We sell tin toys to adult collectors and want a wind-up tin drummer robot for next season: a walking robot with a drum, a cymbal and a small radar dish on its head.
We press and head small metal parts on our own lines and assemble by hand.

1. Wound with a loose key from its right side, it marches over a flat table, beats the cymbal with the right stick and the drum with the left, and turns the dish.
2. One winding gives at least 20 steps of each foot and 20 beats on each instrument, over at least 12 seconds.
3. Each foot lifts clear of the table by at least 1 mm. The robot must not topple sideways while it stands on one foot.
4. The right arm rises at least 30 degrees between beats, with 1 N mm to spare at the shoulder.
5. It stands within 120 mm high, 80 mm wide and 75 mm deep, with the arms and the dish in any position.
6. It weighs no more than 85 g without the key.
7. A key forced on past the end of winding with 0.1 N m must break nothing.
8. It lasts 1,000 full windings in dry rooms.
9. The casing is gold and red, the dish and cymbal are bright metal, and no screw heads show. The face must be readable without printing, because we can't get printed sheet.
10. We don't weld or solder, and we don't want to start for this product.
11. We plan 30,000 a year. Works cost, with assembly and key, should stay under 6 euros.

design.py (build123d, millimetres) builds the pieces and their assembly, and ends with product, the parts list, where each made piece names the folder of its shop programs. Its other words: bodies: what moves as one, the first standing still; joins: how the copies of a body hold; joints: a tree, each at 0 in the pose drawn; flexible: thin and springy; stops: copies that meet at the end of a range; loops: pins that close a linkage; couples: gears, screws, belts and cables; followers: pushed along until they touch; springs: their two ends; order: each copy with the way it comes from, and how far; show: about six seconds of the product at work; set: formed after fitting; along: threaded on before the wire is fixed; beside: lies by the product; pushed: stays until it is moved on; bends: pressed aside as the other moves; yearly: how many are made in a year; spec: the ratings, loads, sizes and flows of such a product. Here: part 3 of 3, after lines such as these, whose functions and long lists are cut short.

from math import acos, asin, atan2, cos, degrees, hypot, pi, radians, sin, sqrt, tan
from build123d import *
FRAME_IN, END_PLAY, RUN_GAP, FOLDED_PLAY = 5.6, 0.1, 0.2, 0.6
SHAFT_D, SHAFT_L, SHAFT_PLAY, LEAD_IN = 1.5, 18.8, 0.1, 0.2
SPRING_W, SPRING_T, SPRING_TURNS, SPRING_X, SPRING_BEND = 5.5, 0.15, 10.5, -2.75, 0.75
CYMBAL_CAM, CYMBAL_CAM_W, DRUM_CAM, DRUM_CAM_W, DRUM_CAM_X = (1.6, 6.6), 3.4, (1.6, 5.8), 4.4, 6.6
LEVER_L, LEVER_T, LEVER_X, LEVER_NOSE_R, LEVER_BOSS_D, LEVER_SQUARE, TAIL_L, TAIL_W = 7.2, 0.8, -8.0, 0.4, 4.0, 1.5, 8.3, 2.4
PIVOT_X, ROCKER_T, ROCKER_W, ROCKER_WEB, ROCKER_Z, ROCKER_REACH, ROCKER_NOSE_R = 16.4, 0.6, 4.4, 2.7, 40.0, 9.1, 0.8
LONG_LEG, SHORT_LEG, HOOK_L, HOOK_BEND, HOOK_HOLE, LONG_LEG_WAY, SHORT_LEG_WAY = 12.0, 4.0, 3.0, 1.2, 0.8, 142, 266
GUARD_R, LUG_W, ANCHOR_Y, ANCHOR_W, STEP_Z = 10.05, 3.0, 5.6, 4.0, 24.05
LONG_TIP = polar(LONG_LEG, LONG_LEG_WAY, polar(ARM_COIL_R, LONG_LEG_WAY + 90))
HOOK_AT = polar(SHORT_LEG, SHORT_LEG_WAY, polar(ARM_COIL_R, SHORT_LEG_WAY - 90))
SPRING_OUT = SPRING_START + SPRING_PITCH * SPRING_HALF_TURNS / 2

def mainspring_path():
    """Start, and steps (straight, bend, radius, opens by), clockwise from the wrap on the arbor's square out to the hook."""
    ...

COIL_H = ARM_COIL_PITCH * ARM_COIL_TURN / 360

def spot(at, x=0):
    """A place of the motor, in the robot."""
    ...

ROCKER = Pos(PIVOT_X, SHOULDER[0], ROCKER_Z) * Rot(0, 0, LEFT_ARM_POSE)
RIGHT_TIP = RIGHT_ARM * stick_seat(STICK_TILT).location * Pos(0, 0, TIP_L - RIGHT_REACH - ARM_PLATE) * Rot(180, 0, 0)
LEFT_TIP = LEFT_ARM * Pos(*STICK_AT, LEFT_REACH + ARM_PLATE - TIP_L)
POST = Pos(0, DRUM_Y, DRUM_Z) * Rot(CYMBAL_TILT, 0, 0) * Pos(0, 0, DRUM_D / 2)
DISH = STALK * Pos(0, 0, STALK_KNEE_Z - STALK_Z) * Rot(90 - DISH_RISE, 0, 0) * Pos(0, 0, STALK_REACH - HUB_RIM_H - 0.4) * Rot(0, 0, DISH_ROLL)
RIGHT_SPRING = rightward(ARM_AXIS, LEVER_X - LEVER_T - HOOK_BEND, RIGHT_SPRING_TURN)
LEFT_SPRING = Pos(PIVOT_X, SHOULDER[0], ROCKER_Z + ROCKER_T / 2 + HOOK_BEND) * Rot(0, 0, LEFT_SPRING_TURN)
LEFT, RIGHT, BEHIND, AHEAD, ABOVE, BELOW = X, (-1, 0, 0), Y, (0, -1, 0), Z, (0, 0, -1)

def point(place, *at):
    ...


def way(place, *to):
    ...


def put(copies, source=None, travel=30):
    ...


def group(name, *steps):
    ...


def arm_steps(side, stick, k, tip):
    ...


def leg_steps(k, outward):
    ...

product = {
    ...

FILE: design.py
    "followers": [
        {"joint": "right shoulder", "between": ["Lever-1", "Cymbal cam-1"], "toward": -1},
        {"joint": "left shoulder", "between": ["Rocker-1", "Drum cam-1"], "toward": -1},
        {"joint": "pallet", "between": ["Pallet-1", "Escape wheel-1"], "pushed": True},
    ],
    "bends": [["Ratchet-1", "Main wheel-1"]],
    "springs": [
        {"copy": "Mainspring-1", "from": ["body", spot((ANCHOR_Y + ANCHOR_W / 2, SPRING_OUT + SPRING_BEND), SPRING_X)], "to": ["arbor", spot(mainspring_path()[0], SPRING_X)]},
        {"copy": "Arm spring-1", "from": ["body", point(RIGHT_SPRING, *LONG_TIP, COIL_H)], "to": ["right arm", point(RIGHT_SPRING, *HOOK_AT, -HOOK_BEND - LEVER_T / 2)]},
        {"copy": "Arm spring-2", "from": ["body", point(LEFT_SPRING, *LONG_TIP, COIL_H)], "to": ["left arm", point(LEFT_SPRING, *HOOK_AT, -HOOK_BEND - ROCKER_T / 2)]},
    ],
    "order": [
        group("arbor", put("Arbor-1"), put("Main wheel-1", RIGHT), put("Ratchet-1", RIGHT), put("Mainspring-1", RIGHT)),
        group("crankshaft", put("Shaft-1"), put("Step gear-1", RIGHT)),
        group("camshaft", put("Shaft-2"), put("Step gear-2", RIGHT)),
        group("crown shaft", put("Shaft-3"), put("Crown wheel-1", RIGHT)),
        group("escape wheel", put("Escape shaft-1"), put("Escape wheel-1", LEFT)),
        group("pallet", put("Pallet shaft-1"), put("Pallet-1", LEFT)),
        group("rocker", put("Rocker-1"), put("Shoulder pin-1", way(ROCKER, 1, 0, 0)), {"put": ["Arm spring-2"], "path": [[0, 0, 3], way(ROCKER, -20, 0, 0)]}),
        group("shoulder", put("Shoulder shaft-1"), put("Arm spring-1", LEFT), put("Lever-1", LEFT)),
        leg_steps(1, -1),
        leg_steps(2, 1),
        group("drum", put("Drum shell-1"), *[put(copy, way(POST, 0, 0, 1)) for copy in ("Cymbal post-1", "Cymbal spring-1", "Cymbal-1", "Cymbal knob-1")]),
        group("front", put("Body front-1"), put("@drum", AHEAD), put("Drum lid-1", LEFT)),
        group("head", put("Head front-1"), put("Ear-1", LEFT), put("Ear-2", RIGHT), put("Head back-1", BEHIND), put("Cap-1", ABOVE), put("Neck-1", BELOW)),
        group("dish", put("Dish hub-1"), put("Dish-1", way(DISH, 0, 0, 1)), put("Stalk-1", way(DISH, 0, 0, -1))),
        arm_steps("Right", "Stick-1", 1, RIGHT_TIP),
        arm_steps("Left", "Short stick-1", 2, LEFT_TIP),
        put("Right frame-1"),
        put("Stalk pinion-1", ABOVE, 15),
        *[put(copy, LEFT) for copy in ("@arbor", "@pallet", "@escape wheel", "@crankshaft", "@camshaft", "@crown shaft")],
        *[put(copy, LEFT) for copy in ("Left frame-1", "@leg 2", "Eccentric-2", "Ring-1")],
        {"put": ["Drum cam-1"], "path": [[SHAFT_L / 2 - DRUM_CAM_X + END_PLAY, 0, 0], [0, -20, 0]]},
        *[put(copy, RIGHT) for copy in ("@leg 1", "Eccentric-1", "Cymbal cam-1", "@shoulder")],
        put("Ring-2", LEFT),
        put("@rocker", AHEAD),
        put("Rocker pin-1", ABOVE),
        put("Ring-3", BELOW, 8),
        put("Body back-1", BEHIND),
        put("@front", AHEAD),
        put("@head", ABOVE),
        put("@dish", ABOVE, 40),  # turned until its flat drops in, then pressed home
        put("Left side-1", LEFT),
        put("Right side-1", RIGHT),
        *[put(copy, RIGHT) for copy in ("@Right arm", "Right arm-1")],  # the plates are radially riveted on bare, over a split anvil behind the collar; then their shells are tabbed on
        *[put(copy, way(ROCKER, 1, 0, 0)) for copy in ("@Left arm", "Left arm-1")],
        put("Key-1", ABOVE),
    ],
    "beside": ["Key-1"],
    "show": [{"move": {"run": 450}, "seconds": 6, "steady": True}],
    "spec": {
        "size": [None, None, 108],
        "grams": 65,
        # The least that the beat needs: 30 degrees of lift, with 1 N mm to spare at the shoulder
        "work": [{"drive": "run", "by": "spring", "out": "right shoulder", "travel": 30, "newtons": 1, "rated": 24}],
        # The spring wound solid, and the key forced on with about three times that torque
        "loads": [{"joint": "run", "newton_metres": 0.03}, {"joint": "wind", "newton_metres": 0.1}],
    },
}
